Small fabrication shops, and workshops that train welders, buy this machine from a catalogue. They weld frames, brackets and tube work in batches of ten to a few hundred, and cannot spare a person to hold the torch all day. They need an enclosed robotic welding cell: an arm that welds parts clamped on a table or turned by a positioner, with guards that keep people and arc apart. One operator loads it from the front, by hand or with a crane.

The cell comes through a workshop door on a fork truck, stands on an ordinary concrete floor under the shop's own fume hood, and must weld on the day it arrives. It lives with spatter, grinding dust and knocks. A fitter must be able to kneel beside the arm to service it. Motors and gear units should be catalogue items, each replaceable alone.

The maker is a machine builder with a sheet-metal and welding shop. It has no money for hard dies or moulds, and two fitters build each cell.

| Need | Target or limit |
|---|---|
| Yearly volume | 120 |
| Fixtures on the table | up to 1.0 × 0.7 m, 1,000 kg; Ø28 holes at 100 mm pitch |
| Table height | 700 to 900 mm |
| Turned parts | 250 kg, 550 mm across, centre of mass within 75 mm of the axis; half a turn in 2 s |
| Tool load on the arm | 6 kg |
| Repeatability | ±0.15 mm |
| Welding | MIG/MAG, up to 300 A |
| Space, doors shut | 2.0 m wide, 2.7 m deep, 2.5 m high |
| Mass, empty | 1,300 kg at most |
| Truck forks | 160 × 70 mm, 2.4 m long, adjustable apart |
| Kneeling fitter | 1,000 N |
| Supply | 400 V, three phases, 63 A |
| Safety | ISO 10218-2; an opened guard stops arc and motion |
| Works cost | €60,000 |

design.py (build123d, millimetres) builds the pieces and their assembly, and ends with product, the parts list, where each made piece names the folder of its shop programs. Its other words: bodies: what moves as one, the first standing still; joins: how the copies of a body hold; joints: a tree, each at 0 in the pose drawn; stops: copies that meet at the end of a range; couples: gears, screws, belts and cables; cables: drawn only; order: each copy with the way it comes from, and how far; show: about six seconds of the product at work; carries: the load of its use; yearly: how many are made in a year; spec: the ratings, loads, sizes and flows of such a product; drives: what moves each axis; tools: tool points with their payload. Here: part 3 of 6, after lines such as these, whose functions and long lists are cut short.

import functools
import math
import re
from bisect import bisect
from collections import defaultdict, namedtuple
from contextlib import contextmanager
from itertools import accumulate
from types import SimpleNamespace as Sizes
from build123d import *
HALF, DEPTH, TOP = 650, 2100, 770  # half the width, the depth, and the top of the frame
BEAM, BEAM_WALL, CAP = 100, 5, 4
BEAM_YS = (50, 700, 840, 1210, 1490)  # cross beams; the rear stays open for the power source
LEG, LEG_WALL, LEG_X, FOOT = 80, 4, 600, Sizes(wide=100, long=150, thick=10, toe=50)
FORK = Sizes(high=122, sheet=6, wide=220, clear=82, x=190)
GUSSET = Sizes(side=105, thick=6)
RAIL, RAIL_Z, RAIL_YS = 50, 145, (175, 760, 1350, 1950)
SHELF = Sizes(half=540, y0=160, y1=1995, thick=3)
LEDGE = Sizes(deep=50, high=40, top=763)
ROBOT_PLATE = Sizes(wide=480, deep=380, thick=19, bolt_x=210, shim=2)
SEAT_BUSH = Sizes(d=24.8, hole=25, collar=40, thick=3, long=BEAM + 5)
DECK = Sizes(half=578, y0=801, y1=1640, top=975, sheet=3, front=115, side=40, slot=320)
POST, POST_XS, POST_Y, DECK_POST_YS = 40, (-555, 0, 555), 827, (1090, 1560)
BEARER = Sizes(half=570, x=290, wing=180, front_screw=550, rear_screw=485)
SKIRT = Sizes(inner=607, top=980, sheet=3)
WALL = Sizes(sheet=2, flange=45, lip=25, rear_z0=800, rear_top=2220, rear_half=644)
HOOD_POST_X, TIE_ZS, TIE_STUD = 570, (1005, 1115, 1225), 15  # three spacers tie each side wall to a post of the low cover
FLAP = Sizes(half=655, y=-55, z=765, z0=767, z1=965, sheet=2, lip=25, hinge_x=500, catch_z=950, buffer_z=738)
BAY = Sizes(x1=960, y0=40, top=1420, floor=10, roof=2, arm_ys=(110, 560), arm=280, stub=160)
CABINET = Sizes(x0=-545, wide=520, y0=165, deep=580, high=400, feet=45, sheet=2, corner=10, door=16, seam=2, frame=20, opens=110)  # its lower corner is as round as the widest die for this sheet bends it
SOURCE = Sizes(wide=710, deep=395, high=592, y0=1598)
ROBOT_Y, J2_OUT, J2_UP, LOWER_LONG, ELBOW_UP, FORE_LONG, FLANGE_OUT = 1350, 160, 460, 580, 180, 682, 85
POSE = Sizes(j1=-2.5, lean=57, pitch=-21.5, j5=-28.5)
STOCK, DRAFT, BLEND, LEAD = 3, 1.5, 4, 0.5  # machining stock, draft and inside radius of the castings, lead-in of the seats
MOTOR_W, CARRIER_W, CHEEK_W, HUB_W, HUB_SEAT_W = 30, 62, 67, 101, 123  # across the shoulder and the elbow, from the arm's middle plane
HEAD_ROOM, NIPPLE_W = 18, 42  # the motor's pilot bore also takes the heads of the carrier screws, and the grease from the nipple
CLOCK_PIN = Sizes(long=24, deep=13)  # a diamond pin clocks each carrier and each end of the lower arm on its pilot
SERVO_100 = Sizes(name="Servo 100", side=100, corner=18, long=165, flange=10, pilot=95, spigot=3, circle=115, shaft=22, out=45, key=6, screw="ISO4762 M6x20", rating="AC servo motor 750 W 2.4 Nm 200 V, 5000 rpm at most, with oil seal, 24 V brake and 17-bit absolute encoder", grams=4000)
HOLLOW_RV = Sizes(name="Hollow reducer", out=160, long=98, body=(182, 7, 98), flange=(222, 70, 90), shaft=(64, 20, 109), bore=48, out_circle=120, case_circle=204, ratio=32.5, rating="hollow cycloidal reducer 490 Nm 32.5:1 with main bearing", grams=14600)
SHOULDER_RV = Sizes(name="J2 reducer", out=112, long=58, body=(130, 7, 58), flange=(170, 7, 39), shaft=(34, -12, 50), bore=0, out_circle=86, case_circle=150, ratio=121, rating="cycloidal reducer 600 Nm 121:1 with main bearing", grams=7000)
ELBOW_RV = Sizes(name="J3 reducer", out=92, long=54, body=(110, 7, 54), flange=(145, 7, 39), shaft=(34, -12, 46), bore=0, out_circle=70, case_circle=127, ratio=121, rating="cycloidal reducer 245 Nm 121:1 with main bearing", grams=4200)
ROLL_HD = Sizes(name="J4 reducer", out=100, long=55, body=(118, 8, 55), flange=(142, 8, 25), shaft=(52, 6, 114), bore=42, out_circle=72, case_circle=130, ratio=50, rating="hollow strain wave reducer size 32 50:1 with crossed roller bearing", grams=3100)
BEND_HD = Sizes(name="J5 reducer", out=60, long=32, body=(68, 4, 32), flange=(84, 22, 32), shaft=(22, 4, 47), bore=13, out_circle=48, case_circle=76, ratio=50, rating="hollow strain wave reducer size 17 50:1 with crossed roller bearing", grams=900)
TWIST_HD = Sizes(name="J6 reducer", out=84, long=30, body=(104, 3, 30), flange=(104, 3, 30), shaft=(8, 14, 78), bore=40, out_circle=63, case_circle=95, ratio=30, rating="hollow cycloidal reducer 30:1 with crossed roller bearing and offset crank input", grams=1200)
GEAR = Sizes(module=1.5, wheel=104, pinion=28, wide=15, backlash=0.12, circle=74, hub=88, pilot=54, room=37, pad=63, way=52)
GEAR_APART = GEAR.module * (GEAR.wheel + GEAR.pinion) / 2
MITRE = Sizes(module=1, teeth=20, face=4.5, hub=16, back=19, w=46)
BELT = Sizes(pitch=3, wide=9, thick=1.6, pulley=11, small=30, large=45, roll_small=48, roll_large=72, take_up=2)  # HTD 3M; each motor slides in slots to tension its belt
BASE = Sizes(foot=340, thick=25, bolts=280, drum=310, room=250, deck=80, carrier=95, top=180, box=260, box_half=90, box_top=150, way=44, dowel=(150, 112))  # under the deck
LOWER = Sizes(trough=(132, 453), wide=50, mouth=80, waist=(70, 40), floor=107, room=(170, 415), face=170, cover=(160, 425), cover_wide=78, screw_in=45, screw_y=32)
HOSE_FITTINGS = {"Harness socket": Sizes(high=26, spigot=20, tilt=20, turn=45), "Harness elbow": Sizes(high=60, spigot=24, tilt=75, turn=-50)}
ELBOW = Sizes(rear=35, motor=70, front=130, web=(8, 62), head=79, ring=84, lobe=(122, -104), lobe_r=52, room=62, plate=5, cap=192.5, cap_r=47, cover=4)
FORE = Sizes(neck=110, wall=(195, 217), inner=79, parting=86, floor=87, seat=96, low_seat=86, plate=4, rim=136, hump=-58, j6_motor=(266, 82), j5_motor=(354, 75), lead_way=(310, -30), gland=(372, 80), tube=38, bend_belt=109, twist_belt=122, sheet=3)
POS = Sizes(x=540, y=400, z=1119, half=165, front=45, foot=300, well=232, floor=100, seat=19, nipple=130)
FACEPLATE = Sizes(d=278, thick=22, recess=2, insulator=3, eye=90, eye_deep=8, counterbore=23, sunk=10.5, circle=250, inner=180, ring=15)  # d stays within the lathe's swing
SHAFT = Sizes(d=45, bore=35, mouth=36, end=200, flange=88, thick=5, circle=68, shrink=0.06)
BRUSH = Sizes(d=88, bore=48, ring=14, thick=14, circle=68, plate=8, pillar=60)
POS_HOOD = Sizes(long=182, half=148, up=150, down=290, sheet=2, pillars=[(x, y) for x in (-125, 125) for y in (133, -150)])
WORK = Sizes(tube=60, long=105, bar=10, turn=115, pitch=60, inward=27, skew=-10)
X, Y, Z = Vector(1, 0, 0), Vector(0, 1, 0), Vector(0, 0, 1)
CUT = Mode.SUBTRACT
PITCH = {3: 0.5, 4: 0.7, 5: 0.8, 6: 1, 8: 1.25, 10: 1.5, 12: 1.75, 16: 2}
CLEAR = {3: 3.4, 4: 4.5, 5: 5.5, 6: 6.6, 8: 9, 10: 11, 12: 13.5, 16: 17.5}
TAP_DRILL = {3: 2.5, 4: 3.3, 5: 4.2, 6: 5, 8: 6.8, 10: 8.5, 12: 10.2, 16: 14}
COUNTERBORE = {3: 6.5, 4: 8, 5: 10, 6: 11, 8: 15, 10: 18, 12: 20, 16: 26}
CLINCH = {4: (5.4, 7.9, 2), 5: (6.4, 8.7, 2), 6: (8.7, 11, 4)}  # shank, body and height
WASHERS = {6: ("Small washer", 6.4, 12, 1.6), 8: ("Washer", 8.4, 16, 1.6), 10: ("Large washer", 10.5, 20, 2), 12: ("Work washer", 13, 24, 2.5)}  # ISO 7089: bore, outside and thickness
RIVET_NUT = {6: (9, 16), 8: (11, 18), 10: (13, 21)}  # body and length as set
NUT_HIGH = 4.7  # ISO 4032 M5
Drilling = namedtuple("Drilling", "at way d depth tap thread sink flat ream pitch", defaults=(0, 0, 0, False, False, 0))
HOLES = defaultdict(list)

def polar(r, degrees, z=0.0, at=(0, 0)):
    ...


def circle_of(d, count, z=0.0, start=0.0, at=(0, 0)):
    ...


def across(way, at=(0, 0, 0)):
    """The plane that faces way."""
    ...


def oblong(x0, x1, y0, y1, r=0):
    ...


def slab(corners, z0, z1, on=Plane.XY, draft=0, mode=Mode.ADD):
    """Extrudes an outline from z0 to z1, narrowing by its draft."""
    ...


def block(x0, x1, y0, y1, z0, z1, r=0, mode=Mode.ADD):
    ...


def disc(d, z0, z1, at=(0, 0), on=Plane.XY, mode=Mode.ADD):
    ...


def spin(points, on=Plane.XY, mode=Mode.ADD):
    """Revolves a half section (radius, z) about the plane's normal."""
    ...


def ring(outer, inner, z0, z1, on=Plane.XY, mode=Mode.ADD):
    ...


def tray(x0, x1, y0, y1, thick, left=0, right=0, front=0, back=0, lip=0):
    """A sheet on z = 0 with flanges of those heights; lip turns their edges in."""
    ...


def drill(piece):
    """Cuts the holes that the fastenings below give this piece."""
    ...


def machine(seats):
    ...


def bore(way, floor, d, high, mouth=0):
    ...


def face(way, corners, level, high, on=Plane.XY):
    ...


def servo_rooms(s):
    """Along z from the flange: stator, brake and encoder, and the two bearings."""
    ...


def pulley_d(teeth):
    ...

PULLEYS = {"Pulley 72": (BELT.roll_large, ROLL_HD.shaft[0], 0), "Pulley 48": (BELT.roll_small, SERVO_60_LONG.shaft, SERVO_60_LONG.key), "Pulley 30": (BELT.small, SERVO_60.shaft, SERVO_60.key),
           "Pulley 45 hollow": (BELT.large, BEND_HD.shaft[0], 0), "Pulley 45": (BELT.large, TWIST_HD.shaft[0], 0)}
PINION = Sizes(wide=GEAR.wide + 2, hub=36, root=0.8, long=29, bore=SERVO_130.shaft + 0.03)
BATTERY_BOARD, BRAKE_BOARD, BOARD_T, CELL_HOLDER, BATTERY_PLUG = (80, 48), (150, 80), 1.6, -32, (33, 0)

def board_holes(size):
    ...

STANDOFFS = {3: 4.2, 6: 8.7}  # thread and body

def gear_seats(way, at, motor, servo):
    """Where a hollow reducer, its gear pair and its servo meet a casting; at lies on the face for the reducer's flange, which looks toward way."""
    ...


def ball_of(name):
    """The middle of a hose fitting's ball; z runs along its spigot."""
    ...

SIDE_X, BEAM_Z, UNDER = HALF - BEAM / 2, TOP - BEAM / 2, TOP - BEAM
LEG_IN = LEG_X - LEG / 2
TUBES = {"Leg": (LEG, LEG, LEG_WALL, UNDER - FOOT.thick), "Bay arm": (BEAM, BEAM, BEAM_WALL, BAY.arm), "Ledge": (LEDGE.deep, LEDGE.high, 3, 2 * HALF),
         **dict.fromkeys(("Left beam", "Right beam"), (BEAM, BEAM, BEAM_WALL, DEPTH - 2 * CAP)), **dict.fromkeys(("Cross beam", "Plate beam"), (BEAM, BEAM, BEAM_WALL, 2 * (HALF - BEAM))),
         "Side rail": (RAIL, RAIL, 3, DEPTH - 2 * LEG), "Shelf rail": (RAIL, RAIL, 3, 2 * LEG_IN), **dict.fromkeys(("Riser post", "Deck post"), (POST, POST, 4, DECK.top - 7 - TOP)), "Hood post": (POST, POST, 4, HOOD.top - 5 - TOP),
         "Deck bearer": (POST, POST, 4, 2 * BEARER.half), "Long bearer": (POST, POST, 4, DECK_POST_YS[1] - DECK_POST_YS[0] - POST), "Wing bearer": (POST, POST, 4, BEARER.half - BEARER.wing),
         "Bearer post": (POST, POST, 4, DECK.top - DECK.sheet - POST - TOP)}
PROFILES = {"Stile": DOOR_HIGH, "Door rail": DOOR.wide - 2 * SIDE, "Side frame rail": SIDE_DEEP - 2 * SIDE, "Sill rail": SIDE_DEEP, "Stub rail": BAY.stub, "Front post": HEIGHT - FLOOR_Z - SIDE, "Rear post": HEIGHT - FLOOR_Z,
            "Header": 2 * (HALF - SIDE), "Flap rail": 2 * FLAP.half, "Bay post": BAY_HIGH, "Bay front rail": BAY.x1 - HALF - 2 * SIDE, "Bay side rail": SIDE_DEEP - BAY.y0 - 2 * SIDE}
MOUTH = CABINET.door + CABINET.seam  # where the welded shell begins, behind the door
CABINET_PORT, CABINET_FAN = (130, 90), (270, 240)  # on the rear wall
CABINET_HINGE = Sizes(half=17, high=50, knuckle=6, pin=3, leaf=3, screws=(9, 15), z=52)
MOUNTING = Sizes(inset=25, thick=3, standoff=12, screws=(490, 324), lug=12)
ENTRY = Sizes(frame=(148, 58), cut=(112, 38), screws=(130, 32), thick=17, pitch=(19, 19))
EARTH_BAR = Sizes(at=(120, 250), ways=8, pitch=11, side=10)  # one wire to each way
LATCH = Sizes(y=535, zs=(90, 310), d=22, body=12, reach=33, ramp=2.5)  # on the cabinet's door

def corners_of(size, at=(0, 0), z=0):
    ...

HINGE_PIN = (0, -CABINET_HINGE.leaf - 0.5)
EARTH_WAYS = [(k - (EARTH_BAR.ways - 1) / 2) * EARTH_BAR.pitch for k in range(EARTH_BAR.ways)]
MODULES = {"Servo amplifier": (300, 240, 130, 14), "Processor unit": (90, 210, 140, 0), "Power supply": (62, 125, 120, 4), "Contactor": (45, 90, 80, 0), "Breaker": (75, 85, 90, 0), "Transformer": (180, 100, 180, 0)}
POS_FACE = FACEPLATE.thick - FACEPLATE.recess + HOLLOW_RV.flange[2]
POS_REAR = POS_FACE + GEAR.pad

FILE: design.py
POS_SEATS = [face(Z, oblong(-POS.half - 10, POS.half + 10, -POS.foot - 14, POS.half + 10, 10), POS_REAR, 10),
             bore(-Z, (0, 0, POS_FACE), POS.well, POS_FACE - POS.front + 2), *(s for k, s in enumerate(gear_seats(-Z, Vector(0, 0, POS_FACE), Vector(0, -GEAR_APART, POS_FACE), SERVO_100)) if k != 1),
             face(-Y, oblong(-POS.half - 10, POS.half + 10, POS.front - 12, POS_REAR + 12, 10), POS.foot, 12, Plane.XZ),
             face(-X, oblong(-POS.foot - 14, POS.half + 10, POS.front - 12, POS_REAR + 12, 10), -POS.half + 2, 12, Plane.YZ)]


@functools.cache
def positioner_casting():
    z0, z1, low, side = POS.front, POS_REAR + STOCK, -POS.foot - 5.5, POS.half + 1
    with BuildPart() as p:
        slab(oblong(-side, side, low + 2, POS.half, 14), z0, z0 + 26, draft=DRAFT)
        slab(oblong(-POS.half + 8, POS.half - 8, low, POS.half - 6, 22), z0, z1, draft=DRAFT)
        for y0, y1, z in ((35, 87, 98), (-POS.foot + 2, -232, 98), (-78, 22, 150)):  # pads on the side
            slab(oblong(-side - 2, -100, y0, y1, 4), z0, z, draft=DRAFT)
        slab(oblong(-143, 143, -275, 145, 16), z1 + 1, POS.floor, draft=2, mode=CUT)
        slab(oblong(-139, 139, -271, -135, 16), POS.floor + 1, z0 + 12, draft=2, mode=CUT)
        slab([(0, 0, 114)], POS_FACE, z1, draft=2)
        slab([(0, -GEAR_APART, 70)], z0 + 5, z1, draft=2)
        slab(oblong(-14, 14, 100, 152, 4), POS.floor - 1, z1, draft=2)  # rib for the grease way
        for x, y in POS_HOOD.pillars:
            slab([(x, y, 20), (math.copysign(138, x), y, 16)], z0 + 5, z1, draft=2)
        slab([(0, 0, POS.well / 2 - STOCK)], z0 - 1, POS_FACE - STOCK, draft=DRAFT, mode=CUT)
        slab([(0, 0, HOLLOW_RV.body[0] / 2 - STOCK)], POS_FACE - 5, POS_FACE + GEAR.room - STOCK, draft=DRAFT, mode=CUT)
        slab([(0, 0, HOLLOW_RV.bore / 2 + 1.5)], z1 + 1, POS_FACE, draft=2, mode=CUT)
    return p.part


def make_positioner_head():
    with BuildPart() as p:
        add(positioner_casting())
        machine(POS_SEATS)
        drill("Positioner head")
    return p.part


# A laminate cup, six bushes and two ceramic pins, one round and one diamond, insulate the faceplate from the reducer, so that no welding current passes its bearing; a cap shuts each screw's head in
CUP = Sizes(d=HOLLOW_RV.out + 6, z0=FACEPLATE.thick - FACEPLATE.recess - FACEPLATE.insulator, high=FACEPLATE.insulator + 5, dowel=12, dowel_long=24)
CUP_PROFILE = [(SHAFT.d / 2 + 0.1, 0), (CUP.d / 2, 0), (CUP.d / 2, CUP.high), (HOLLOW_RV.out / 2 + 0.05, CUP.high), (HOLLOW_RV.out / 2 + 0.05, FACEPLATE.insulator), (SHAFT.d / 2 + 0.1, FACEPLATE.insulator)]
BUSH_PROFILE = [(5.1, -9), (6.5, -9), (6.5, 0), (11, 0), (11, 2), (5.1, 2)]
SCREW_CAP = Sizes(r=FACEPLATE.counterbore / 2 + 0.1, room=9, high=8, lid=2.2)  # its skirt stands on the bush's collar, and its lid lies just under the face
SCREW_CAP_PROFILE = [(SCREW_CAP.room, 0), (SCREW_CAP.r, 0), (SCREW_CAP.r, SCREW_CAP.high), (0, SCREW_CAP.high), (0, SCREW_CAP.high - SCREW_CAP.lid), (SCREW_CAP.room, SCREW_CAP.high - SCREW_CAP.lid)]
FACEPLATE_PROFILE = [(FACEPLATE.eye / 2, 0), (FACEPLATE.d / 2 - 1, 0), (FACEPLATE.d / 2, 1), (FACEPLATE.d / 2, FACEPLATE.thick), (CUP.d / 2 + 0.05, FACEPLATE.thick), (CUP.d / 2 + 0.05, CUP.z0),
                     (SHAFT.d / 2 + 0.02, CUP.z0), (SHAFT.d / 2 + 0.02, FACEPLATE.eye_deep + 1), (SHAFT.d / 2 + 1.02, FACEPLATE.eye_deep), (FACEPLATE.eye / 2, FACEPLATE.eye_deep)]
FACEPLATE_BOLTS = circle_of(HOLLOW_RV.out_circle, 6, FACEPLATE.sunk, 90)
FACEPLATE_SEATS = [bore(-Z, p, FACEPLATE.counterbore, FACEPLATE.sunk) for p in FACEPLATE_BOLTS]


def make_faceplate():
    with BuildPart() as p:
        spin(FACEPLATE_PROFILE)
        machine(FACEPLATE_SEATS)
        drill("Faceplate")
    return p.part


def shaft_profile(spare=0):
    """The shaft is one piece with the flange that squares it on the faceplate and takes the welding current from it."""
    r, long = SHAFT.d / 2, SHAFT.end - FACEPLATE.eye_deep
    return [(SHAFT.mouth / 2 + LEAD, -SHAFT.thick), (SHAFT.flange / 2 - LEAD, -SHAFT.thick), (SHAFT.flange / 2, LEAD - SHAFT.thick), (SHAFT.flange / 2, spare), (r + spare, spare), (r + spare, long - 1 - spare), (r - 1, long),
            (SHAFT.bore / 2, long), (SHAFT.bore / 2, 5), (SHAFT.mouth / 2, 4), (SHAFT.mouth / 2, LEAD - SHAFT.thick)]


# The plain cap in the faceplate's eye keeps spatter out of the shaft and its screws; a rod through the shaft pushes it out.
CENTRE_CAP = Sizes(d=FACEPLATE.eye - 1, thick=1.5, spigot=SHAFT.mouth + 0.06, long=8)
CENTRE_CAP_PROFILE = [(0, -CENTRE_CAP.thick), (CENTRE_CAP.d / 2, -CENTRE_CAP.thick), (CENTRE_CAP.d / 2, 0), (CENTRE_CAP.spigot / 2, 0), (CENTRE_CAP.spigot / 2, CENTRE_CAP.long - LEAD),
                      (CENTRE_CAP.spigot / 2 - LEAD, CENTRE_CAP.long), (0, CENTRE_CAP.long)]
RING_Z = POS_REAR + 11
SPRING_Z, BRUSH_TOP = RING_Z + BRUSH.ring + BRUSH.thick, POS_REAR + BRUSH.pillar
BRUSH_SPRING = BRUSH_TOP - NUT_HIGH - SPRING_Z
COLLECTOR_R = (SHAFT.d - SHAFT.shrink) / 2  # tight on the shaft, also when the copper is 100 degrees warmer
COLLECTOR_PROFILE = [(COLLECTOR_R + LEAD, 0), (BRUSH.d / 2, 0), (BRUSH.d / 2, BRUSH.ring), (COLLECTOR_R, BRUSH.ring), (COLLECTOR_R, LEAD)]
BRUSH_POSTS = [polar(64, a) for a in (-15, 90, 195)]
BRUSH_PLATE = [(BRUSH_POSTS[0].X, BRUSH_POSTS[0].Y, 10), (BRUSH_POSTS[1].X, BRUSH_POSTS[1].Y, 10), (BRUSH_POSTS[2].X, BRUSH_POSTS[2].Y, 10), (0, 0, BRUSH.d / 2)]


def make_brush_half():
    with BuildPart() as p:
        ring(BRUSH.d, BRUSH.bore, 0, BRUSH.thick)
        block(-BRUSH.d, 1.5, -BRUSH.d, BRUSH.d, 0, BRUSH.thick, mode=CUT)
        for turn in (-55, 0, 55):  # dust grooves
            slab(oblong(0, BRUSH.d, -2, 2), 0, 3, Plane.XY.rotated((0, 0, turn)), mode=CUT)
        for turn in (-45, 45):
            disc(5.5, 5, BRUSH.thick, polar(BRUSH.circle / 2, turn), mode=CUT)
    return p.part


def make_brush_spring():
    with BuildPart() as p:
        ring(8, 6.2, 0, BRUSH_SPRING)
    return p.part


def make_pillar(name, long, stud=10):
    """Hexagon spacer with an M6 stud below and a tapped end above."""
    with BuildPart() as p:
        with BuildSketch():
            RegularPolygon(5, 6, major_radius=False)
        extrude(amount=long)
        disc(6, -stud, 0)
        drill(name)
    return p.part


def make_positioner_hood():
    with BuildPart() as p:
        tray(-POS_HOOD.half, POS_HOOD.half, -POS_HOOD.down, POS_HOOD.up, POS_HOOD.sheet, *[POS_HOOD.long - 1] * 2, 0, POS_HOOD.long - 1)
        drill("Positioner hood")
    return p.part


def make_terminal_box():
    with BuildPart() as p:
        block(-47, 47, -44, 44, 0, 34, 4)
        chamfer(p.faces().sort_by(Axis.Z)[-1].edges(), 3)
        drill("Terminal box")
    return p.part


def make_round_plug():
    with BuildPart() as p:
        spin([(0, 0), (14, 0), (14, 50), (9, 56), (9, 95), (13, 98), (13, 135), (7, 145), (0, 145)])
    return p.part


def make_lug(name, palm, barrel):
    """Crimped cable lug, its barrel toward +x."""
    with BuildPart() as p:
        block(-palm / 2, 18, -palm / 2, palm / 2, 0, 3, 4)
        disc(barrel, 16, 38, (0, barrel / 2), Plane.YZ)
        drill(name)
    return p.part


def make_grease_nipple():
    """DIN 71412 A; its taper thread seals by itself."""
    with BuildPart() as p:
        spin([(0, -4.5), (4, -4.5), (4, 1), (2.8, 4), (2.4, 6.5), (3.25, 8), (3.25, 9), (2.2, 10.5), (0, 10.5)])
        with BuildSketch(Plane.XY.offset(1)):
            RegularPolygon(4.5, 6, major_radius=False)
        extrude(amount=3)
    return p.part


def make_workpiece():
    """A square tube tacked on a flat bar, to be welded all round."""
    with BuildPart() as p:
        block(-FACEPLATE.circle / 4 - 20, FACEPLATE.circle / 4 + 20, -28, 64, 0, WORK.bar, 5)
        with BuildSketch():
            with Locations(Pos(0, WORK.inward) * Rot(0, 0, WORK.skew)):
                RectangleRounded(WORK.tube, WORK.tube, 5)
                RectangleRounded(WORK.tube - 6, WORK.tube - 6, 2, mode=CUT)
        extrude(amount=-WORK.long)
        drill("Workpiece")
    return p.part

# ================================================================ placing, fastening and order of assembly
CELL = Location()
PLACES, AT, BODY_OF, KITS, SCREWS = defaultdict(list), {}, {}, defaultdict(list), {}
ORDER, RIVET_STEPS, JOINS, JOINTS, STOPS, COUPLES, DRIVES, CABLES = [], [], [], [], [], [], [], []
STEPS = [ORDER]


def piece_of(copy):
    return copy.rpartition("-")[0]


def frame(origin, z=Z, x=None):
    return (Plane(origin, x_dir=x, z_dir=z) if x else across(z, origin)).location


def point(at, p):
    return (at * Pos(Vector(p))).position


def heading(at, way):
    return point(at, way) - at.position


def listed(v):
    return [round(c, 4) + 0.0 for c in v]


def copy_of(piece, at, body="frame"):
    PLACES[piece].append(at)
    copy = f"{piece}-{len(PLACES[piece])}"
    AT[copy], BODY_OF[copy] = at, body
    return copy


def step(copies, way=None, travel=0, **more):
    STEPS[-1].append({"put": list(copies), **({"from": listed(way.normalized()), "travel": travel} if way is not None and STEPS[-1] else {}), **more})


def fit(copies, way, travel, then):
    """A step whose way out may turn a corner."""
    if then:
        step(copies, path=[listed(way * travel), listed(then)])
    else:
        step(copies, way, travel)


def put(piece, at, way=None, travel=300, body="frame"):
    """Places a copy, which comes from way."""
    copy = copy_of(piece, at, body)
    step([copy], way, travel)
    return copy


@contextmanager
def aside(name, way=None, travel=300, **more):
    """What is built aside, and then comes from way as one."""
    STEPS.append([])
    yield
    steps = STEPS.pop()
    STEPS[-1].append({"group": name, "steps": steps})
    step(["@" + name], way, travel, **more)


def join(a, b, how):
    JOINS.append([a, b, how])


def hole(copy, at, way, d, depth, **kind):
    own = AT[copy].inverse()
    new = Drilling(Vector(listed(point(own, at))), Vector(listed(heading(own, way))), d, depth, **kind)
    if not any((h.at - new.at).length < 0.01 and h.d == new.d for h in HOLES[piece_of(copy)]):
        HOLES[piece_of(copy)].append(new)


def tapped(copy, at, way, d, engaged, bought=False):
    thread = engaged + (1 if bought else 2) * PITCH[d]
    hole(copy, at, way, d if bought else TAP_DRILL[d], thread + (0 if bought else 3 * PITCH[d]), tap=d, thread=thread, flat=bought)


def slot_nut(profile, at, out):
    """Slid in from the profile's end before the profile is put."""
    along = heading(AT[profile], Z)
    nut = copy_of("Slot nut", frame(at, out, along.cross(out)), BODY_OF[profile])
    KITS[profile].append(((at - AT[profile].position).dot(along), nut, along, PROFILES[piece_of(profile)] + 20))


def clinch_nut(sheet, at, out, d):
    """Pressed in from the sheet's far face before the sheet is put."""
    thick = CLINCHED[piece_of(sheet)]
    hole(sheet, at, -out, CLINCH[d][0], thick + 0.5)
    nut = copy_of(f"Clinch nut M{d}", frame(at - out * thick, -out), BODY_OF[sheet])
    join(nut, sheet, "press")
    KITS[sheet].append((0, nut, -out, 6))


def rivet_nut(tube, at, out, d):
    """Set in the painted frame; the bulge behind the wall is not drawn"""
    hole(tube, at, -out, RIVET_NUT[d][0], TUBES[piece_of(tube)][2] + 0.5)
    nut = copy_of(f"Rivet nut M{d}", frame(at, out))
    join(nut, tube, "crimp")
    RIVET_STEPS.append({"put": [nut], "from": listed(out), "travel": RIVET_NUT[d][1] + 2})


def earth_stud(sheet, at, thick, then=None):
    """A self-clinching stud with a lug and a nut, on bare metal; at lies on the sheet's far face. Gives the end of the lug."""
    hole(sheet, at.position, heading(at, Z), 5, thick + 0.5)
    join(put("Earth stud", at, heading(at, -Z), 15, BODY_OF[sheet]), sheet, "press")
    for piece, z in (("Earth lug", thick), ("Nut", thick + 1)):
        fit([copy_of(piece, at * Pos(0, 0, z), BODY_OF[sheet])], heading(at, Z), 40 if then else 15, then)
    return at * Pos(20, 0, thick + 2.5)

def screws(size, at, spots, out, through, into, sunk=0, piece=None, travel=0, then=None, washer=False):
    """Screws whose heads bear at the spots (in the frame at) and look toward out. They pass the (copy, thickness) pairs of through, and end in a
    tapped hole, a clinch, rivet or slot nut, or a profile's core. sunk: how deep the counterbore goes; then: the way on from the end of their travel.
    washer: each head stands on one. The screws of the arm and the positioner are class 12.9 on 300 HV washers, and they and all set screws get medium thread locker."""
    standard, d, long = re.fullmatch(r"(\w+) M(\d+)x(\d+)", size).groups()
    d, long, out, copies = int(d), int(long), heading(at, out), []
    for spot in spots:
        head = here = point(at, spot)
        if sunk:
            hole(through[0][0], head + out * sunk, -out, WASHERS[d][2] + 1 if washer else COUNTERBORE[d], sunk, flat=True)
        if washer:
            put(WASHERS[d][0], frame(here, out), out, sunk + 5, BODY_OF[into])
            head = here + out * WASHERS[d][3]
        for k, (copy, thick) in enumerate(through):
            if piece_of(copy) not in READY_BORED:
                hole(copy, here, -out, CLEAR[d], thick + 0.5, sink=round(2.24 * d, 2) if standard == "ISO10642" and not k else 0)
            here -= out * thick
        if piece_of(into) in PROFILES and abs(heading(AT[into], Z).dot(out)) < 0.5:
            slot_nut(into, here, out)
        elif piece_of(into) in CLINCHED:
            clinch_nut(into, here, out, d)
        elif piece_of(into) in TUBES:
            rivet_nut(into, here, out, d)
        else:
            tapped(into, here, -out, d, long - (head - here).length, piece_of(into) in TAPPED_UNITS)
        copies.append(copy_of(piece or size, frame(head, out), BODY_OF[into]))
    if not piece:
        SCREWS[size] = (standard, d, long)
    fit(copies, out, travel or long + sunk + 2, then)
    return copies


def dowels(d, long, at, spots, out, tight, deep, thick=0, pieces=None, centre=None):
    """ISO 2338 m6 pins, pressed so deep into reamed holes at the spots; thick: the holes go through so much.
    centre: where a pilot or a round pin centres the joint. The last pin is then a diamond pin, relieved toward it, which only clocks the joint.
    A steel one is set in retaining compound, so that it cannot walk out of a through hole."""
    out, spots, bought = heading(at, out), [point(at, spot) for spot in spots], piece_of(tight) in TAPPED_UNITS
    plain, diamond = pieces or (f"Dowel {d}x{long}", f"Diamond pin {d}x{long}")
    pins = [copy_of(plain, frame(spot - out * deep, out), BODY_OF[tight]) for spot in (spots if centre is None else spots[:-1])]
    if pins and not pieces:
        DOWELS.add((d, long))
    if centre is not None:
        pins.append(copy_of(diamond, frame(spots[-1] - out * deep, out, (point(at, centre) - spots[-1]).normalized()), BODY_OF[tight]))
        if not pieces:
            DIAMOND_PINS[d, long] = deep
    for spot, pin in zip(spots, pins):
        hole(tight, spot, -out, d, (thick or deep) + 1, ream=not bought, flat=bought)
        join(pin, tight, "glue" if piece_of(pin) == diamond and not pieces else "press")
    step(pins, out, long + 2)
    return Sizes(d=d, spots=spots, out=out, proud=long - deep)


def located(copy, pins, thick=0):
    """Gives the piece that slides onto the pins its holes."""
    bought = piece_of(copy) in TAPPED_UNITS
    for spot in pins.spots:
        hole(copy, spot, pins.out, pins.d + 0.02, (thick or pins.proud) + 1, ream=not bought, flat=bought)
    return copy


def zero_hole(copy, at, spot, out):
    """One of two holes, on either side of a joint, that a two-pin gauge enters only at the joint's reference angle"""
    bought = piece_of(copy) in TAPPED_UNITS
    hole(copy, point(at, Vector(spot) + out), heading(at, -out), 4, 4, ream=not bought, flat=bought)


def grease_port(piece, casting, at, spot, out, deep):
    """The nipple or the outlet plug of a grease room, which lies so deep under the spot. The plug is taken out while grease is pumped in."""
    (d, pitch, long), at = GREASE_PORTS[piece], at * frame(spot, out)
    hole(casting, point(at, Z), heading(at, -Z), d - pitch, deep + 1.5, tap=d, thread=long + 2 * pitch + 1, pitch=pitch)
    put(piece, at, heading(at, Z), long + 4, BODY_OF[casting])


def set_screw(hub, side, z, tip, outside):
    """On that side of a hub, with its tip on the shaft or on its flat."""
    at = AT[hub] * frame(side * tip + Z * z, side)
    tapped(hub, point(at, Z * (outside - tip)), heading(at, -Z), 4, outside - tip, piece_of(hub) in TAPPED_UNITS)
    put("Set screw M4x5", at * Pos(0, 0, 5), heading(at, Z), outside - tip + 2, BODY_OF[hub])


def clamping_holes(piece, *spots, way=-Z):
    """Holes that hold the casting while it is milled, all outside the grease rooms: where each begins, and its depth."""
    CLAMPING[piece] = [Drilling(Vector(x, y, z), way, 6.6, deep) for x, y, z, deep in spots]
    HOLES[piece] += CLAMPING[piece]


DOWELS, DIAMOND_PINS, GREASE_PORTS = set(), {}, {"Grease nipple": (8, 1, 4.5), "Grease plug": (12, 1.5, 8)}  # thread, pitch and length
CLAMPING = {}
clamping_holes("Base", *((p.X, p.Y, BASE.carrier, 16) for p in circle_of(220, 4, 0, 45)))
clamping_holes("Turret", (-135, 100, 212, 32), (-135, -85, 214, 34), (95, 70, 232, 52), (140, 0, 224, 44))
clamping_holes("Lower arm", *((x, y, LOWER.floor + 3, 14) for x in (120, 145, 441, 466) for y in (-14, 14)))
clamping_holes("Elbow housing", *((ELBOW.room, p.X, p.Y, ELBOW.web[0] + 2) for p in circle_of(84, 4, 0, 45, (ELBOW_UP, 0))), way=X)
clamping_holes("Forearm", *((x, y, FORE.hump + 9, 11) for x, y in ((250, 62), (250, 102), (345, 60), (345, 98))), (590, 20, FORE.floor, 12))
clamping_holes("Positioner head", *((k * x, y, z, z - POS.front + 2) for k in (-1, 1) for x, y, z in ((100, -240, POS.front + 12), (124, 95, POS.floor))))
READY_BORED = {"Latch cam", "Insulating bush", "Feeder bush", "Roll motor plate", "Bend motor plate", "Twist motor plate", "Plate spacer", "Seat spacer", "Seat shim", "Battery board", "Brake board"}
TAPPED_UNITS = {*(r.name + part for r in (HOLLOW_RV, SHOULDER_RV, ELBOW_RV, ROLL_HD, BEND_HD, TWIST_HD) for part in (" case", " output", " input")),
                "Shock sensor", "Wire feeder", "Spool holder", "Cable clip", "Cabinet foot", "Fan", "Power source", "Brush pillar", "Hood pillar", "Standoff", "Mitre gear", "Thread insert", "Latch spindle", "Plate standoff", "Flap leaf", "Wall spacer", *PULLEYS}
CLINCHED = {"Low cover": WALL.sheet, "Rear wall": WALL.sheet, "Skirt": SKIRT.sheet, **dict.fromkeys(("Cabinet body", "Cabinet hood", "Cabinet door"), CABINET.sheet), "Mounting plate": MOUNTING.thick,
            "Deck": DECK.sheet, "Sill": SKIRT.sheet, "Flap": FLAP.sheet, "Connector plate": 3}  # too thin to tap


def hinge(name, on, at, axis=Z, moves=None, **more):
    JOINTS.append({"name": name, "type": "hinge", "on": on, "moves": moves or name, "at": listed(at.position), "axis": listed(heading(at, axis)), **more})


def between(piece, a, b, way=None, travel=300, at=CELL, body="frame", x=None):
    """Places a tube or profile with its ends at a and b."""
    a, b = Vector(a), Vector(b)
    return put(piece, at * frame((a + b) / 2, (b - a).normalized(), x), way and heading(at, way), travel, body)


def welded(copy, *others):
    for other in others:
        join(copy, other, "weld")
    return copy


# ---------------------------------------------------------------- the frame: MAG welded in a jig, then painted
LEG_YS, RAIL_MID, SHELF_Z = (LEG / 2, DEPTH - LEG / 2), RAIL_Z + RAIL / 2, RAIL_Z + RAIL
legs, side_rails, beams, cross = {}, {}, {}, {}
for s in (-1, 1):
    with aside(f"side {s + 2}", X * s):
        side_rails[s] = between("Side rail", (s * (LEG_IN + RAIL / 2), LEG, RAIL_MID), (s * (LEG_IN + RAIL / 2), DEPTH - LEG, RAIL_MID))
        for y, out in zip(LEG_YS, (-1, 1)):
            legs[s, y] = welded(between("Leg", (s * LEG_X, y, FOOT.thick), (s * LEG_X, y, UNDER), Y * out), side_rails[s])
            welded(put("Foot", frame((s * LEG_X, y, 0), Z, X * -out), -Z), legs[s, y])
        beams[s] = welded(between("Left beam" if s < 0 else "Right beam", (s * SIDE_X, CAP, BEAM_Z), (s * SIDE_X, DEPTH - CAP, BEAM_Z), Z), *(legs[s, y] for y in LEG_YS))
        for y, out in ((CAP, -Y), (DEPTH - CAP, Y)):
            welded(put("Beam cap", frame((s * SIDE_X, y, BEAM_Z), out), out), beams[s])
    if s < 0:
        rails = [welded(between("Shelf rail", (-LEG_IN, y, RAIL_MID), (LEG_IN, y, RAIL_MID), X), side_rails[s]) for y in RAIL_YS]
        forks = {y: [welded(put("Fork beam", Pos(0, y, FOOT.thick) * Rot(0, 0, turn), X), legs[s, y]) for turn in (0, 180)] for y in LEG_YS}
for copy in rails:
    join(copy, side_rails[1], "weld")
for y in LEG_YS:
    welded(forks[y][0], forks[y][1], legs[1, y])
    welded(forks[y][1], legs[1, y])
    for s in (-1, 1):
        welded(put("Gusset", frame((s * LEG_IN, y - s * GUSSET.thick / 2, FOOT.thick + FORK.high), Y * s, X * -s), Z - X * s, 150), *forks[y], legs[s, y])
shelf = welded(put("Shelf", Pos(0, 0, SHELF_Z), Z, 700), *rails)
for y in BEAM_YS:
    cross[y] = welded(between("Plate beam" if y in BEAM_YS[:2] else "Cross beam", (BEAM - HALF, y, BEAM_Z), (HALF - BEAM, y, BEAM_Z), Z), *beams.values())
for y in BAY.arm_ys:
    cross[y] = welded(between("Bay arm", (HALF, y, BEAM_Z), (HALF + BAY.arm, y, BEAM_Z), X), beams[1])
    welded(put("Beam cap", frame((HALF + BAY.arm, y, BEAM_Z), X), X), cross[y])
LEDGE_Z = LEDGE.top - LEDGE.high / 2
ledge = welded(between("Ledge", (-HALF, -LEDGE.deep / 2, LEDGE_Z), (HALF, -LEDGE.deep / 2, LEDGE_Z), -Y), cross[BEAM_YS[0]])
seat_bushes = []
for y in BEAM_YS[3:]:
    for x in (-ROBOT_PLATE.bolt_x, ROBOT_PLATE.bolt_x):  # welded to both walls of the beam
        hole(cross[y], Vector(x, y, TOP), -Z, SEAT_BUSH.hole, BEAM + 0.5)
        seat_bushes.append(welded(put("Seat bush", frame((x, y, TOP), -Z), Z, SEAT_BUSH.long + 5), cross[y]))


def post_on(piece, x, y, beam, across_it=X):
    return welded(between(piece, (x, y, TOP), (x, y, TOP + TUBES[piece][3]), Z, x=across_it), beam)


HOOD_POST_Y = DECK.y1 + WALL.sheet + POST / 2
riser_posts = {x: post_on("Riser post", x, POST_Y, beams[x // POST_XS[2]] if x else cross[BEAM_YS[2]]) for x in POST_XS}
deck_posts = {(s, y): post_on("Deck post", s * POST_XS[2], y, beams[s], X * s) for s in (-1, 1) for y in DECK_POST_YS}
BEARER_Z, WING_Y = DECK.top - DECK.sheet - POST / 2, DECK_POST_YS[1] + POST
bearers = [welded(between("Deck bearer", (-BEARER.half, y + POST, BEARER_Z), (BEARER.half, y + POST, BEARER_Z), Z, x=Z), *posts)
           for y, posts in ((POST_Y, riser_posts.values()), (DECK_POST_YS[0], [deck_posts[s, DECK_POST_YS[0]] for s in (-1, 1)]))]
wings = {}
for s in (-1, 1):
    post = post_on("Bearer post", s * BEARER.x, BEAM_YS[4], cross[BEAM_YS[4]])
    along = welded(between("Long bearer", (s * BEARER.x, DECK_POST_YS[0] + 1.5 * POST, BEARER_Z), (s * BEARER.x, WING_Y - POST / 2, BEARER_Z), Z, x=Z), bearers[1], post)
    wings[s] = welded(between("Wing bearer", (s * BEARER.wing, WING_Y, BEARER_Z), (s * BEARER.half, WING_Y, BEARER_Z), Z, x=Z), along, deck_posts[s, DECK_POST_YS[1]])
hood_posts = {s: post_on("Hood post", s * HOOD_POST_X, HOOD_POST_Y, beams[s]) for s in (-1, 1)}

FRAME_DONE = len(ORDER)

# ---------------------------------------------------------------- under the table
SHELF_TOP = SHELF_Z + SHELF.thick
SOURCE_AT = Pos(0, SOURCE.y0 + SOURCE.deep / 2, SHELF_TOP)
source = put("Power source", SOURCE_AT, Y, 700)
screws("ISO4762 M8x16", SOURCE_AT, [(x, y, -SHELF.thick) for x in (-300, 300) for y in (-150, 90)], -Z, [(shelf, SHELF.thick)], source)
FRAME_EARTH, POSITIONER_EARTH = (earth_stud(shelf, Pos(x, 440, SHELF_Z) * Rot(0, 0, -90), SHELF.thick) for x in (20, -10))
MAINS_CLAMP = frame((-467, 1650, SHELF_TOP), Z, Y)  # takes the pull off the power source's mains cable
screws("ISO4017 M8x16", MAINS_CLAMP, [(0, 0, -SHELF.thick)], -Z, [(shelf, SHELF.thick)], put("Cable clip", MAINS_CLAMP, Z, 60))


def board_on(piece, size, sheet, at, thick, body="frame"):
    """A board on four self-clinching standoffs; at lies on the sheet's far face."""
    posts = []
    for x, y in board_holes(size):
        hole(sheet, point(at, (x, y, 0)), heading(at, Z), STANDOFFS[3], thick + 0.5)
        posts.append(copy_of("Standoff", at * Pos(x, y, 0), body))
        join(posts[-1], sheet, "press")
    step(posts, heading(at, -Z), 12)
    board = put(piece, at * Pos(0, 0, 10), heading(at, Z), 100, body)
    for post, (x, y) in zip(posts, board_holes(size)):
        screws("ISO4762 M3x8", at, [(x, y, 10 + BOARD_T)], Z, [(board, BOARD_T)], post)


CAB = Pos(CABINET.x0, CABINET.y0, SHELF_TOP + CABINET.feet)
CAB_FEET = [(x, y) for x in (50, CABINET.wide - 50) for y in (70, CABINET.deep - 70)]
PANEL_AT = CAB * frame((CABINET.wide - MOUNTING.standoff - MOUNTING.thick, CABINET.deep, 0), -X, -Y)  # the mounting plate's face, as seen from the door
MODULE_SPOTS = [(name, PANEL_AT * Pos(x, y)) for name, x, y in (("Servo amplifier", 304, 155), ("Processor unit", 85, 155), ("Power supply", 509, 212), ("Contactor", 215, 330), ("Contactor", 290, 330), ("Breaker", 125, 330))]
MODULE_SPOTS.append(("Transformer", CAB * Pos(170, 76, CABINET.sheet)))
BRAKE_BOARD_AT = PANEL_AT * Pos(430, 330, -MOUNTING.thick)


def fit_module(name, at, sheet, then=None):
    """One of the controller's units, screwed through its flange from the side that the door opens."""
    wide, deep, high, _ = MODULES[name]
    unit, large = copy_of(name, at), wide > 150
    fit([unit], heading(at, Z), 30 if then else 200, then)
    spots = [(j * (wide + MOUNTING.lug) / 2, k * (deep / 2 - 12), MOUNTING.thick) for j in (-1, 1) for k in ((-1, 1) if large else (0,))]
    screws("ISO7380 M5x10" if large else "ISO7380 M4x10", at, spots, Z, [(unit, MOUNTING.thick)], sheet, travel=high + 20, then=then)


THROUGH_DOOR = -X * CABINET.wide
with aside("controller", -Y, 900):
    t = CABINET.sheet
    cabinet = put("Cabinet body", CAB)  # the shell's three pieces are TIG welded all along their seams, then powder coated
    hood = welded(put("Cabinet hood", CAB, Z, CABINET.high + 20), cabinet)
    cabinet_frame = welded(put("Cabinet frame", CAB * frame((MOUTH, 0, 0), X), -X, 50), cabinet, hood)
    for x, y in CAB_FEET:
        screws("ISO4762 M8x16", CAB, [(x, y, t)], Z, [(cabinet, t)], put("Cabinet foot", CAB * Pos(x, y, -CABINET.feet), -Z), travel=60, then=THROUGH_DOOR)
    PANEL_SCREWS, posts = corners_of(MOUNTING.screws, (CABINET.deep / 2, CABINET.high / 2)), []
    for x, y, _ in PANEL_SCREWS:
        posts.append(copy_of("Plate standoff", PANEL_AT * Pos(x, y, -MOUNTING.thick - MOUNTING.standoff)))
        hole(cabinet, AT[posts[-1]].position, -X, STANDOFFS[6], t + 0.5)
        join(posts[-1], cabinet, "press")
    step(posts, X, MOUNTING.standoff + 2)
    with aside("mounting plate", -X, CABINET.wide + 50):
        panel = put("Mounting plate", PANEL_AT * Pos(0, 0, -MOUNTING.thick))
        board_on("Brake board", BRAKE_BOARD, panel, BRAKE_BOARD_AT, MOUNTING.thick)
        PANEL_EARTH = earth_stud(panel, PANEL_AT * Pos(509, 110, -MOUNTING.thick) * Rot(0, 0, -90), MOUNTING.thick)
        for name, at in MODULE_SPOTS[:-1]:
            fit_module(name, at, panel)
    for post, spot in zip(posts, PANEL_SCREWS):
        screws("ISO7380 M6x12", PANEL_AT, [spot], Z, [(panel, MOUNTING.thick)], post)
    fit_module(*MODULE_SPOTS[-1], cabinet, THROUGH_DOOR)
    FAN = CAB * frame((CABINET_FAN[0], CABINET.deep - t, CABINET_FAN[1]), -Y)
    fan, fan_filter = put("Fan", FAN, -Y, 30), put("Fan filter", FAN * frame((0, 0, -t), -Z), Y, 30)  # it blows filtered air in, which leaves by the vents and keeps dust out of them
    screws("ISO7380 M4x12", FAN, circle_of(148, 4, -t - 3, 45), -Z, [(fan_filter, 3), (hood, t)], fan)
    ENTRY_AT = CAB * frame((CABINET_PORT[0], CABINET.deep, CABINET_PORT[1]), Y, X)
    screws("ISO4762 M5x25", ENTRY_AT, corners_of(ENTRY.screws, z=ENTRY.thick), Z, [(put("Cable entry", ENTRY_AT, Y, 20), ENTRY.thick)], hood)
    CABINET_EARTH, EARTH_BAR_AT = earth_stud(cabinet, CAB * Pos(81, 330, 0) * Rot(0, 0, -90), t, THROUGH_DOOR), CAB * Pos(*EARTH_BAR.at, t)
    high, earth_bar = EARTH_BAR.side + 4, copy_of("Earth bar", EARTH_BAR_AT)
    fit([earth_bar], Z, 50, THROUGH_DOOR)
    screws("ISO4762 M4x20", EARTH_BAR_AT, [(k * (EARTH_WAYS[-1] + EARTH_BAR.pitch), 0, high) for k in (-1, 1)], Z, [(earth_bar, high)], cabinet, travel=60, then=THROUGH_DOOR)
    DOOR_AT, latches = CAB * frame((0, 0, 0), X), ("lower latch", "upper latch")
    with aside("cabinet door", path=[[0, -14, 0], [-100, 0, 0]]):  # its tongues are hooked behind the frame
        cabinet_door = put("Cabinet door", DOOR_AT, body="cabinet door")
        door_seal = put("Door seal", DOOR_AT, X, 30, "cabinet door")
        join(door_seal, cabinet_door, "glue")
        DOOR_EARTH = earth_stud(cabinet_door, DOOR_AT * Pos(90, 200), t)
        for name, z in zip(latches, LATCH.zs):
            at = DOOR_AT * Pos(LATCH.y, z) * Rot(0, 0, 90)
            hole(cabinet_door, at.position, X, LATCH.d + 0.5, t + 0.5)
            latch = put("Latch housing", at, -X, 20, "cabinet door")
            spindle = put("Latch spindle", at, -X, 20, name)
            put("Latch nut", at * Pos(0, 0, t), X, 20, "cabinet door")
            cam = put("Latch cam", at, X, 20, name)
            screws("ISO7380 M6x10", at, [(0, 0, LATCH.body + 2.1)], Z, [(cam, 0.2)], spindle)
            hinge(name, "cabinet door", at, range=[0, 90], holds_by=[latch, spindle])
    for z in (CABINET_HINGE.z, CABINET.high - CABINET_HINGE.z):
        at, (x, up) = CAB * Pos(MOUTH - CABINET.seam / 2, 0, z), CABINET_HINGE.screws
        leaves = [copy_of("Cabinet hinge", at), copy_of("Cabinet door leaf", at, "cabinet door")]
        step(leaves, -Y, 50)
        for side, leaf, sheet in zip((1, -1), leaves, (hood, cabinet_door)):
            screws("ISO7380 M4x8", at, [(side * x, -CABINET_HINGE.leaf, k * up) for k in (-1, 1)], -Y, [(leaf, CABINET_HINGE.leaf)], sheet)
hinge("cabinet door", "frame", CAB * Pos(MOUTH - CABINET.seam / 2, HINGE_PIN[1], CABINET.high / 2), range=[0, CABINET.opens], after=dict.fromkeys(latches, 90), holds_by=[cam, cabinet_frame])
STOPS.append({"joint": "cabinet door", "at": 0, "between": [door_seal, cabinet_frame]})
for k, (x, y) in enumerate(CAB_FEET):
    screws("ISO4762 M8x16", CAB, [(x, y, -CABINET.feet - SHELF.thick)], -Z, [(shelf, SHELF.thick)], f"Cabinet foot-{k + 1}")

# ---------------------------------------------------------------- the arm. Base and turret: x forward, z up. The others: x along the link, y up (on the lower arm back and down), z = w across.
ROBOT_Z = TOP + SEAT_BUSH.thick + ROBOT_PLATE.shim + ROBOT_PLATE.thick
BASE_AT = Pos(0, ROBOT_Y, ROBOT_Z) * Rot(0, 0, -90)
TURRET_AT = BASE_AT * Rot(0, 0, POSE.j1)
SHOULDER_AT = TURRET_AT * Pos(J2_OUT, 0, J2_UP) * Rot(90, 0, 0)
LOWER_AT = SHOULDER_AT * Rot(0, 0, 90 + POSE.lean)
ELBOW_AT = SHOULDER_AT * Pos(polar(LOWER_LONG, 90 + POSE.lean)) * Rot(0, 0, POSE.pitch)
FORE_AT = ELBOW_AT * Pos(0, ELBOW_UP, 0)
WRIST_AT = FORE_AT * Pos(FORE_LONG, 0, 0) * Rot(0, 0, POSE.j5)
TOOL_AT = WRIST_AT * Rot(0, 90, 0)


def servo(s, at, body, axis, way=None, travel=200):
    """A servo whose flange is at; its rotor turns on a hinge of its own."""
    parts = [copy_of(f"{s.name} {part}", at, body) for part in ("case", "stator", "brake", "encoder")]
    bearings = [copy_of(s.name + " bearing", at * Pos(0, 0, z), body) for z in servo_rooms(s).bearings]
    rotor = copy_of(s.name + " rotor", at, axis + " rotor")
    step([*parts, *bearings, rotor], way, travel)
    hinge(axis + " rotor", body, at)
    return Sizes(case=parts[0], stator=parts[1], rotor=rotor, at=at, size=s)


def bolt_servo(motor, into):
    s = motor.size
    screws(s.screw, motor.at, circle_of(s.circle, 4, -s.flange, 45), -Z, [(motor.case, s.flange)], into)


def reducer(r, at, case_on, output_on, input_on, way=None, travel=150, input_at=CELL):
    case, output = copy_of(r.name + " case", at, case_on), copy_of(r.name + " output", at, output_on)
    rings = [copy_of(f"{r.name} {part}", at, case_on) for part in ("bearing", "seal")]
    shaft = copy_of(r.name + " input", at * input_at, input_on)
    step([case, output, *rings, shaft], way, travel)
    return Sizes(case=case, output=output, input=shaft, at=at)


def drive(joint, motor, gear, follows, ratio, rated, peak, speed, **more):
    COUPLES.append({"follows": follows, "drive": joint, "ratio": ratio, "between": [gear.input, gear.case if joint == "J2" else gear.output], "unit": True})
    DRIVES.append({"joint": joint, "by": [motor.stator, motor.rotor], "rated": rated, "peak": peak, "speed": speed, "brake": True, **more})


def hollow_stage(at, housing, body, output_on, axis, s, turn):
    """Hollow cycloidal reducer, spur pair and servo; the servo stands toward -x of at. Their flanges get liquid gasket, and the pair's room a fill of grease."""
    r, up = HOLLOW_RV, heading(at, Z)
    join(put("Shaft seal", at * Pos(0, 0, r.flange[2] + GEAR.room), -up, 60, body), housing, "press")
    with aside(axis + " reducer", -up, 200):
        meshed = Rot(0, 0, 180 / GEAR.wheel)
        gear = reducer(r, at, body, output_on, axis + " input", input_at=meshed)
        wheel = put("Centre gear", at * meshed * Pos(0, 0, r.shaft[2]), up, 50, axis + " input")
        screws("ISO10642 M5x25", at * meshed, circle_of(GEAR.circle, 4, r.shaft[2] + GEAR.wide), Z, [(wheel, GEAR.wide)], gear.input)
    thick = r.flange[2] - r.flange[1]
    screws("ISO4762 M8x35", at, circle_of(r.case_circle, 8, r.flange[1], 22.5), -Z, [(gear.case, thick)], housing)
    with aside(axis + " motor", up, 250):
        motor = servo(s, at * frame((-GEAR_APART, 0, r.flange[2] + GEAR.pad), -Z, polar(1, turn)), body, axis)
        pinion = put("Pinion", at * Pos(-GEAR_APART, 0, r.shaft[2] - 1) * Rot(0, 0, turn), -up, 50, axis + " rotor")
        set_screw(pinion, -X, (PINION.wide + PINION.long) / 2, s.shaft / 2, PINION.hub / 2)
    bolt_servo(motor, housing)
    hinge(axis + " input", body, at)
    COUPLES.append({"follows": axis + " rotor", "drive": axis + " input", "ratio": GEAR.wheel / GEAR.pinion, "between": [pinion, wheel]})
    return gear, motor


def pitch_stage(at, cheek, body, output_on, axis, r, s, screw, pin, turn):
    """Cycloidal reducer with its carrier on the cheek, and the servo on the cheek's other side. The pilot centres the carrier, a diamond pin clocks it, and the screws' grip passes the torque.
    Carrier, case and servo get liquid gasket; grease enters through the cheek and leaves through the lower arm's hub."""
    out, thick = heading(at, Z), CARRIER_W - MOTOR_W - HEAD_ROOM
    pins = dowels(pin, CLOCK_PIN.long, at, [polar(r.out_circle / 2, 22.5, CARRIER_W)], Z, cheek, CLOCK_PIN.deep, thick, centre=(0, 0, CARRIER_W))
    gear = reducer(r, at * Pos(0, 0, CARRIER_W), "lower arm", body, axis + " rotor", out, input_at=Rot(0, 0, turn))
    screws(screw, at, circle_of(r.out_circle, 8, MOTOR_W + HEAD_ROOM), -Z, [(cheek, thick)], located(gear.output, pins), washer=True)
    motor = servo(s, at * Pos(0, 0, MOTOR_W) * Rot(0, 0, turn), body, axis, -out, 300)
    bolt_servo(motor, cheek)
    return gear, motor


def belt_stage(axis, piece, small, large, teeth, at, body):
    """A belt over two pulleys; at lies on the small one, with x toward the large one."""
    belt = copy_of(piece, at * Pos(0, 0, (BELT.pulley - BELT.wide) / 2), body)
    step([belt], in_place="wound")
    COUPLES.append({"follows": BODY_OF[small], "drive": BODY_OF[large], "between": [small, large], "belt": belt})
    BELTS[piece] = (*teeth, (AT[large].position - AT[small].position).length)


def pulley(piece, at, shaft, way):
    teeth, d, key = PULLEYS[piece]
    with aside(f"pulley on {shaft}", way, 40):
        copy = put(piece, at, body=BODY_OF[shaft])
        set_screw(copy, -X if key else X, BELT.pulley / 2, d / 2 - (not key), pulley_d(teeth) / 2)
    return copy


def mitre_gear(at, way, body):
    copy = put("Mitre gear", at, way, 30, body)
    set_screw(copy, X, MITRE.back - 3.5, TWIST_HD.shaft[0] / 2 - 1, MITRE.hub / 2)
    return copy


def hose_fitting(name, pad, casting):
    """Gives the mouth of its spigot."""
    at = pad * Rot(0, 0, HOSE_FITTINGS[name].turn)
    screws("ISO4762 M4x12", at, circle_of(50, 2, 5), Z, [(put(name, at, heading(at, Z), 100, BODY_OF[casting]), 5)], casting)
    return at * ball_of(name) * Pos(0, 0, HOSE_FITTINGS[name].spigot)


def toward(a, b):
    return math.degrees(math.atan2(b[1] - a[1], b[0] - a[0]))


BELTS = {}
shims = [put("Seat shim", Pos(AT[bush].position + Z * SEAT_BUSH.thick), Z, 50) for bush in seat_bushes]  # peeled until the plate lies on all four within 0.05
robot_plate = put("Robot plate", Pos(0, ROBOT_Y, ROBOT_Z - ROBOT_PLATE.thick), Z)
for bush, shim in zip(seat_bushes, shims):
    screws("ISO4762 M12x45", Pos(AT[bush].position), [(0, 0, ROBOT_Z - TOP)], Z, [(robot_plate, ROBOT_PLATE.thick), (shim, ROBOT_PLATE.shim)], bush, washer=True)
spots = [(k * BASE.dowel[0], k * BASE.dowel[1], 0) for k in (-1, 1)]
base_pins = dowels(12, 32, BASE_AT, spots, Z, robot_plate, 18, ROBOT_PLATE.thick, centre=spots[0])
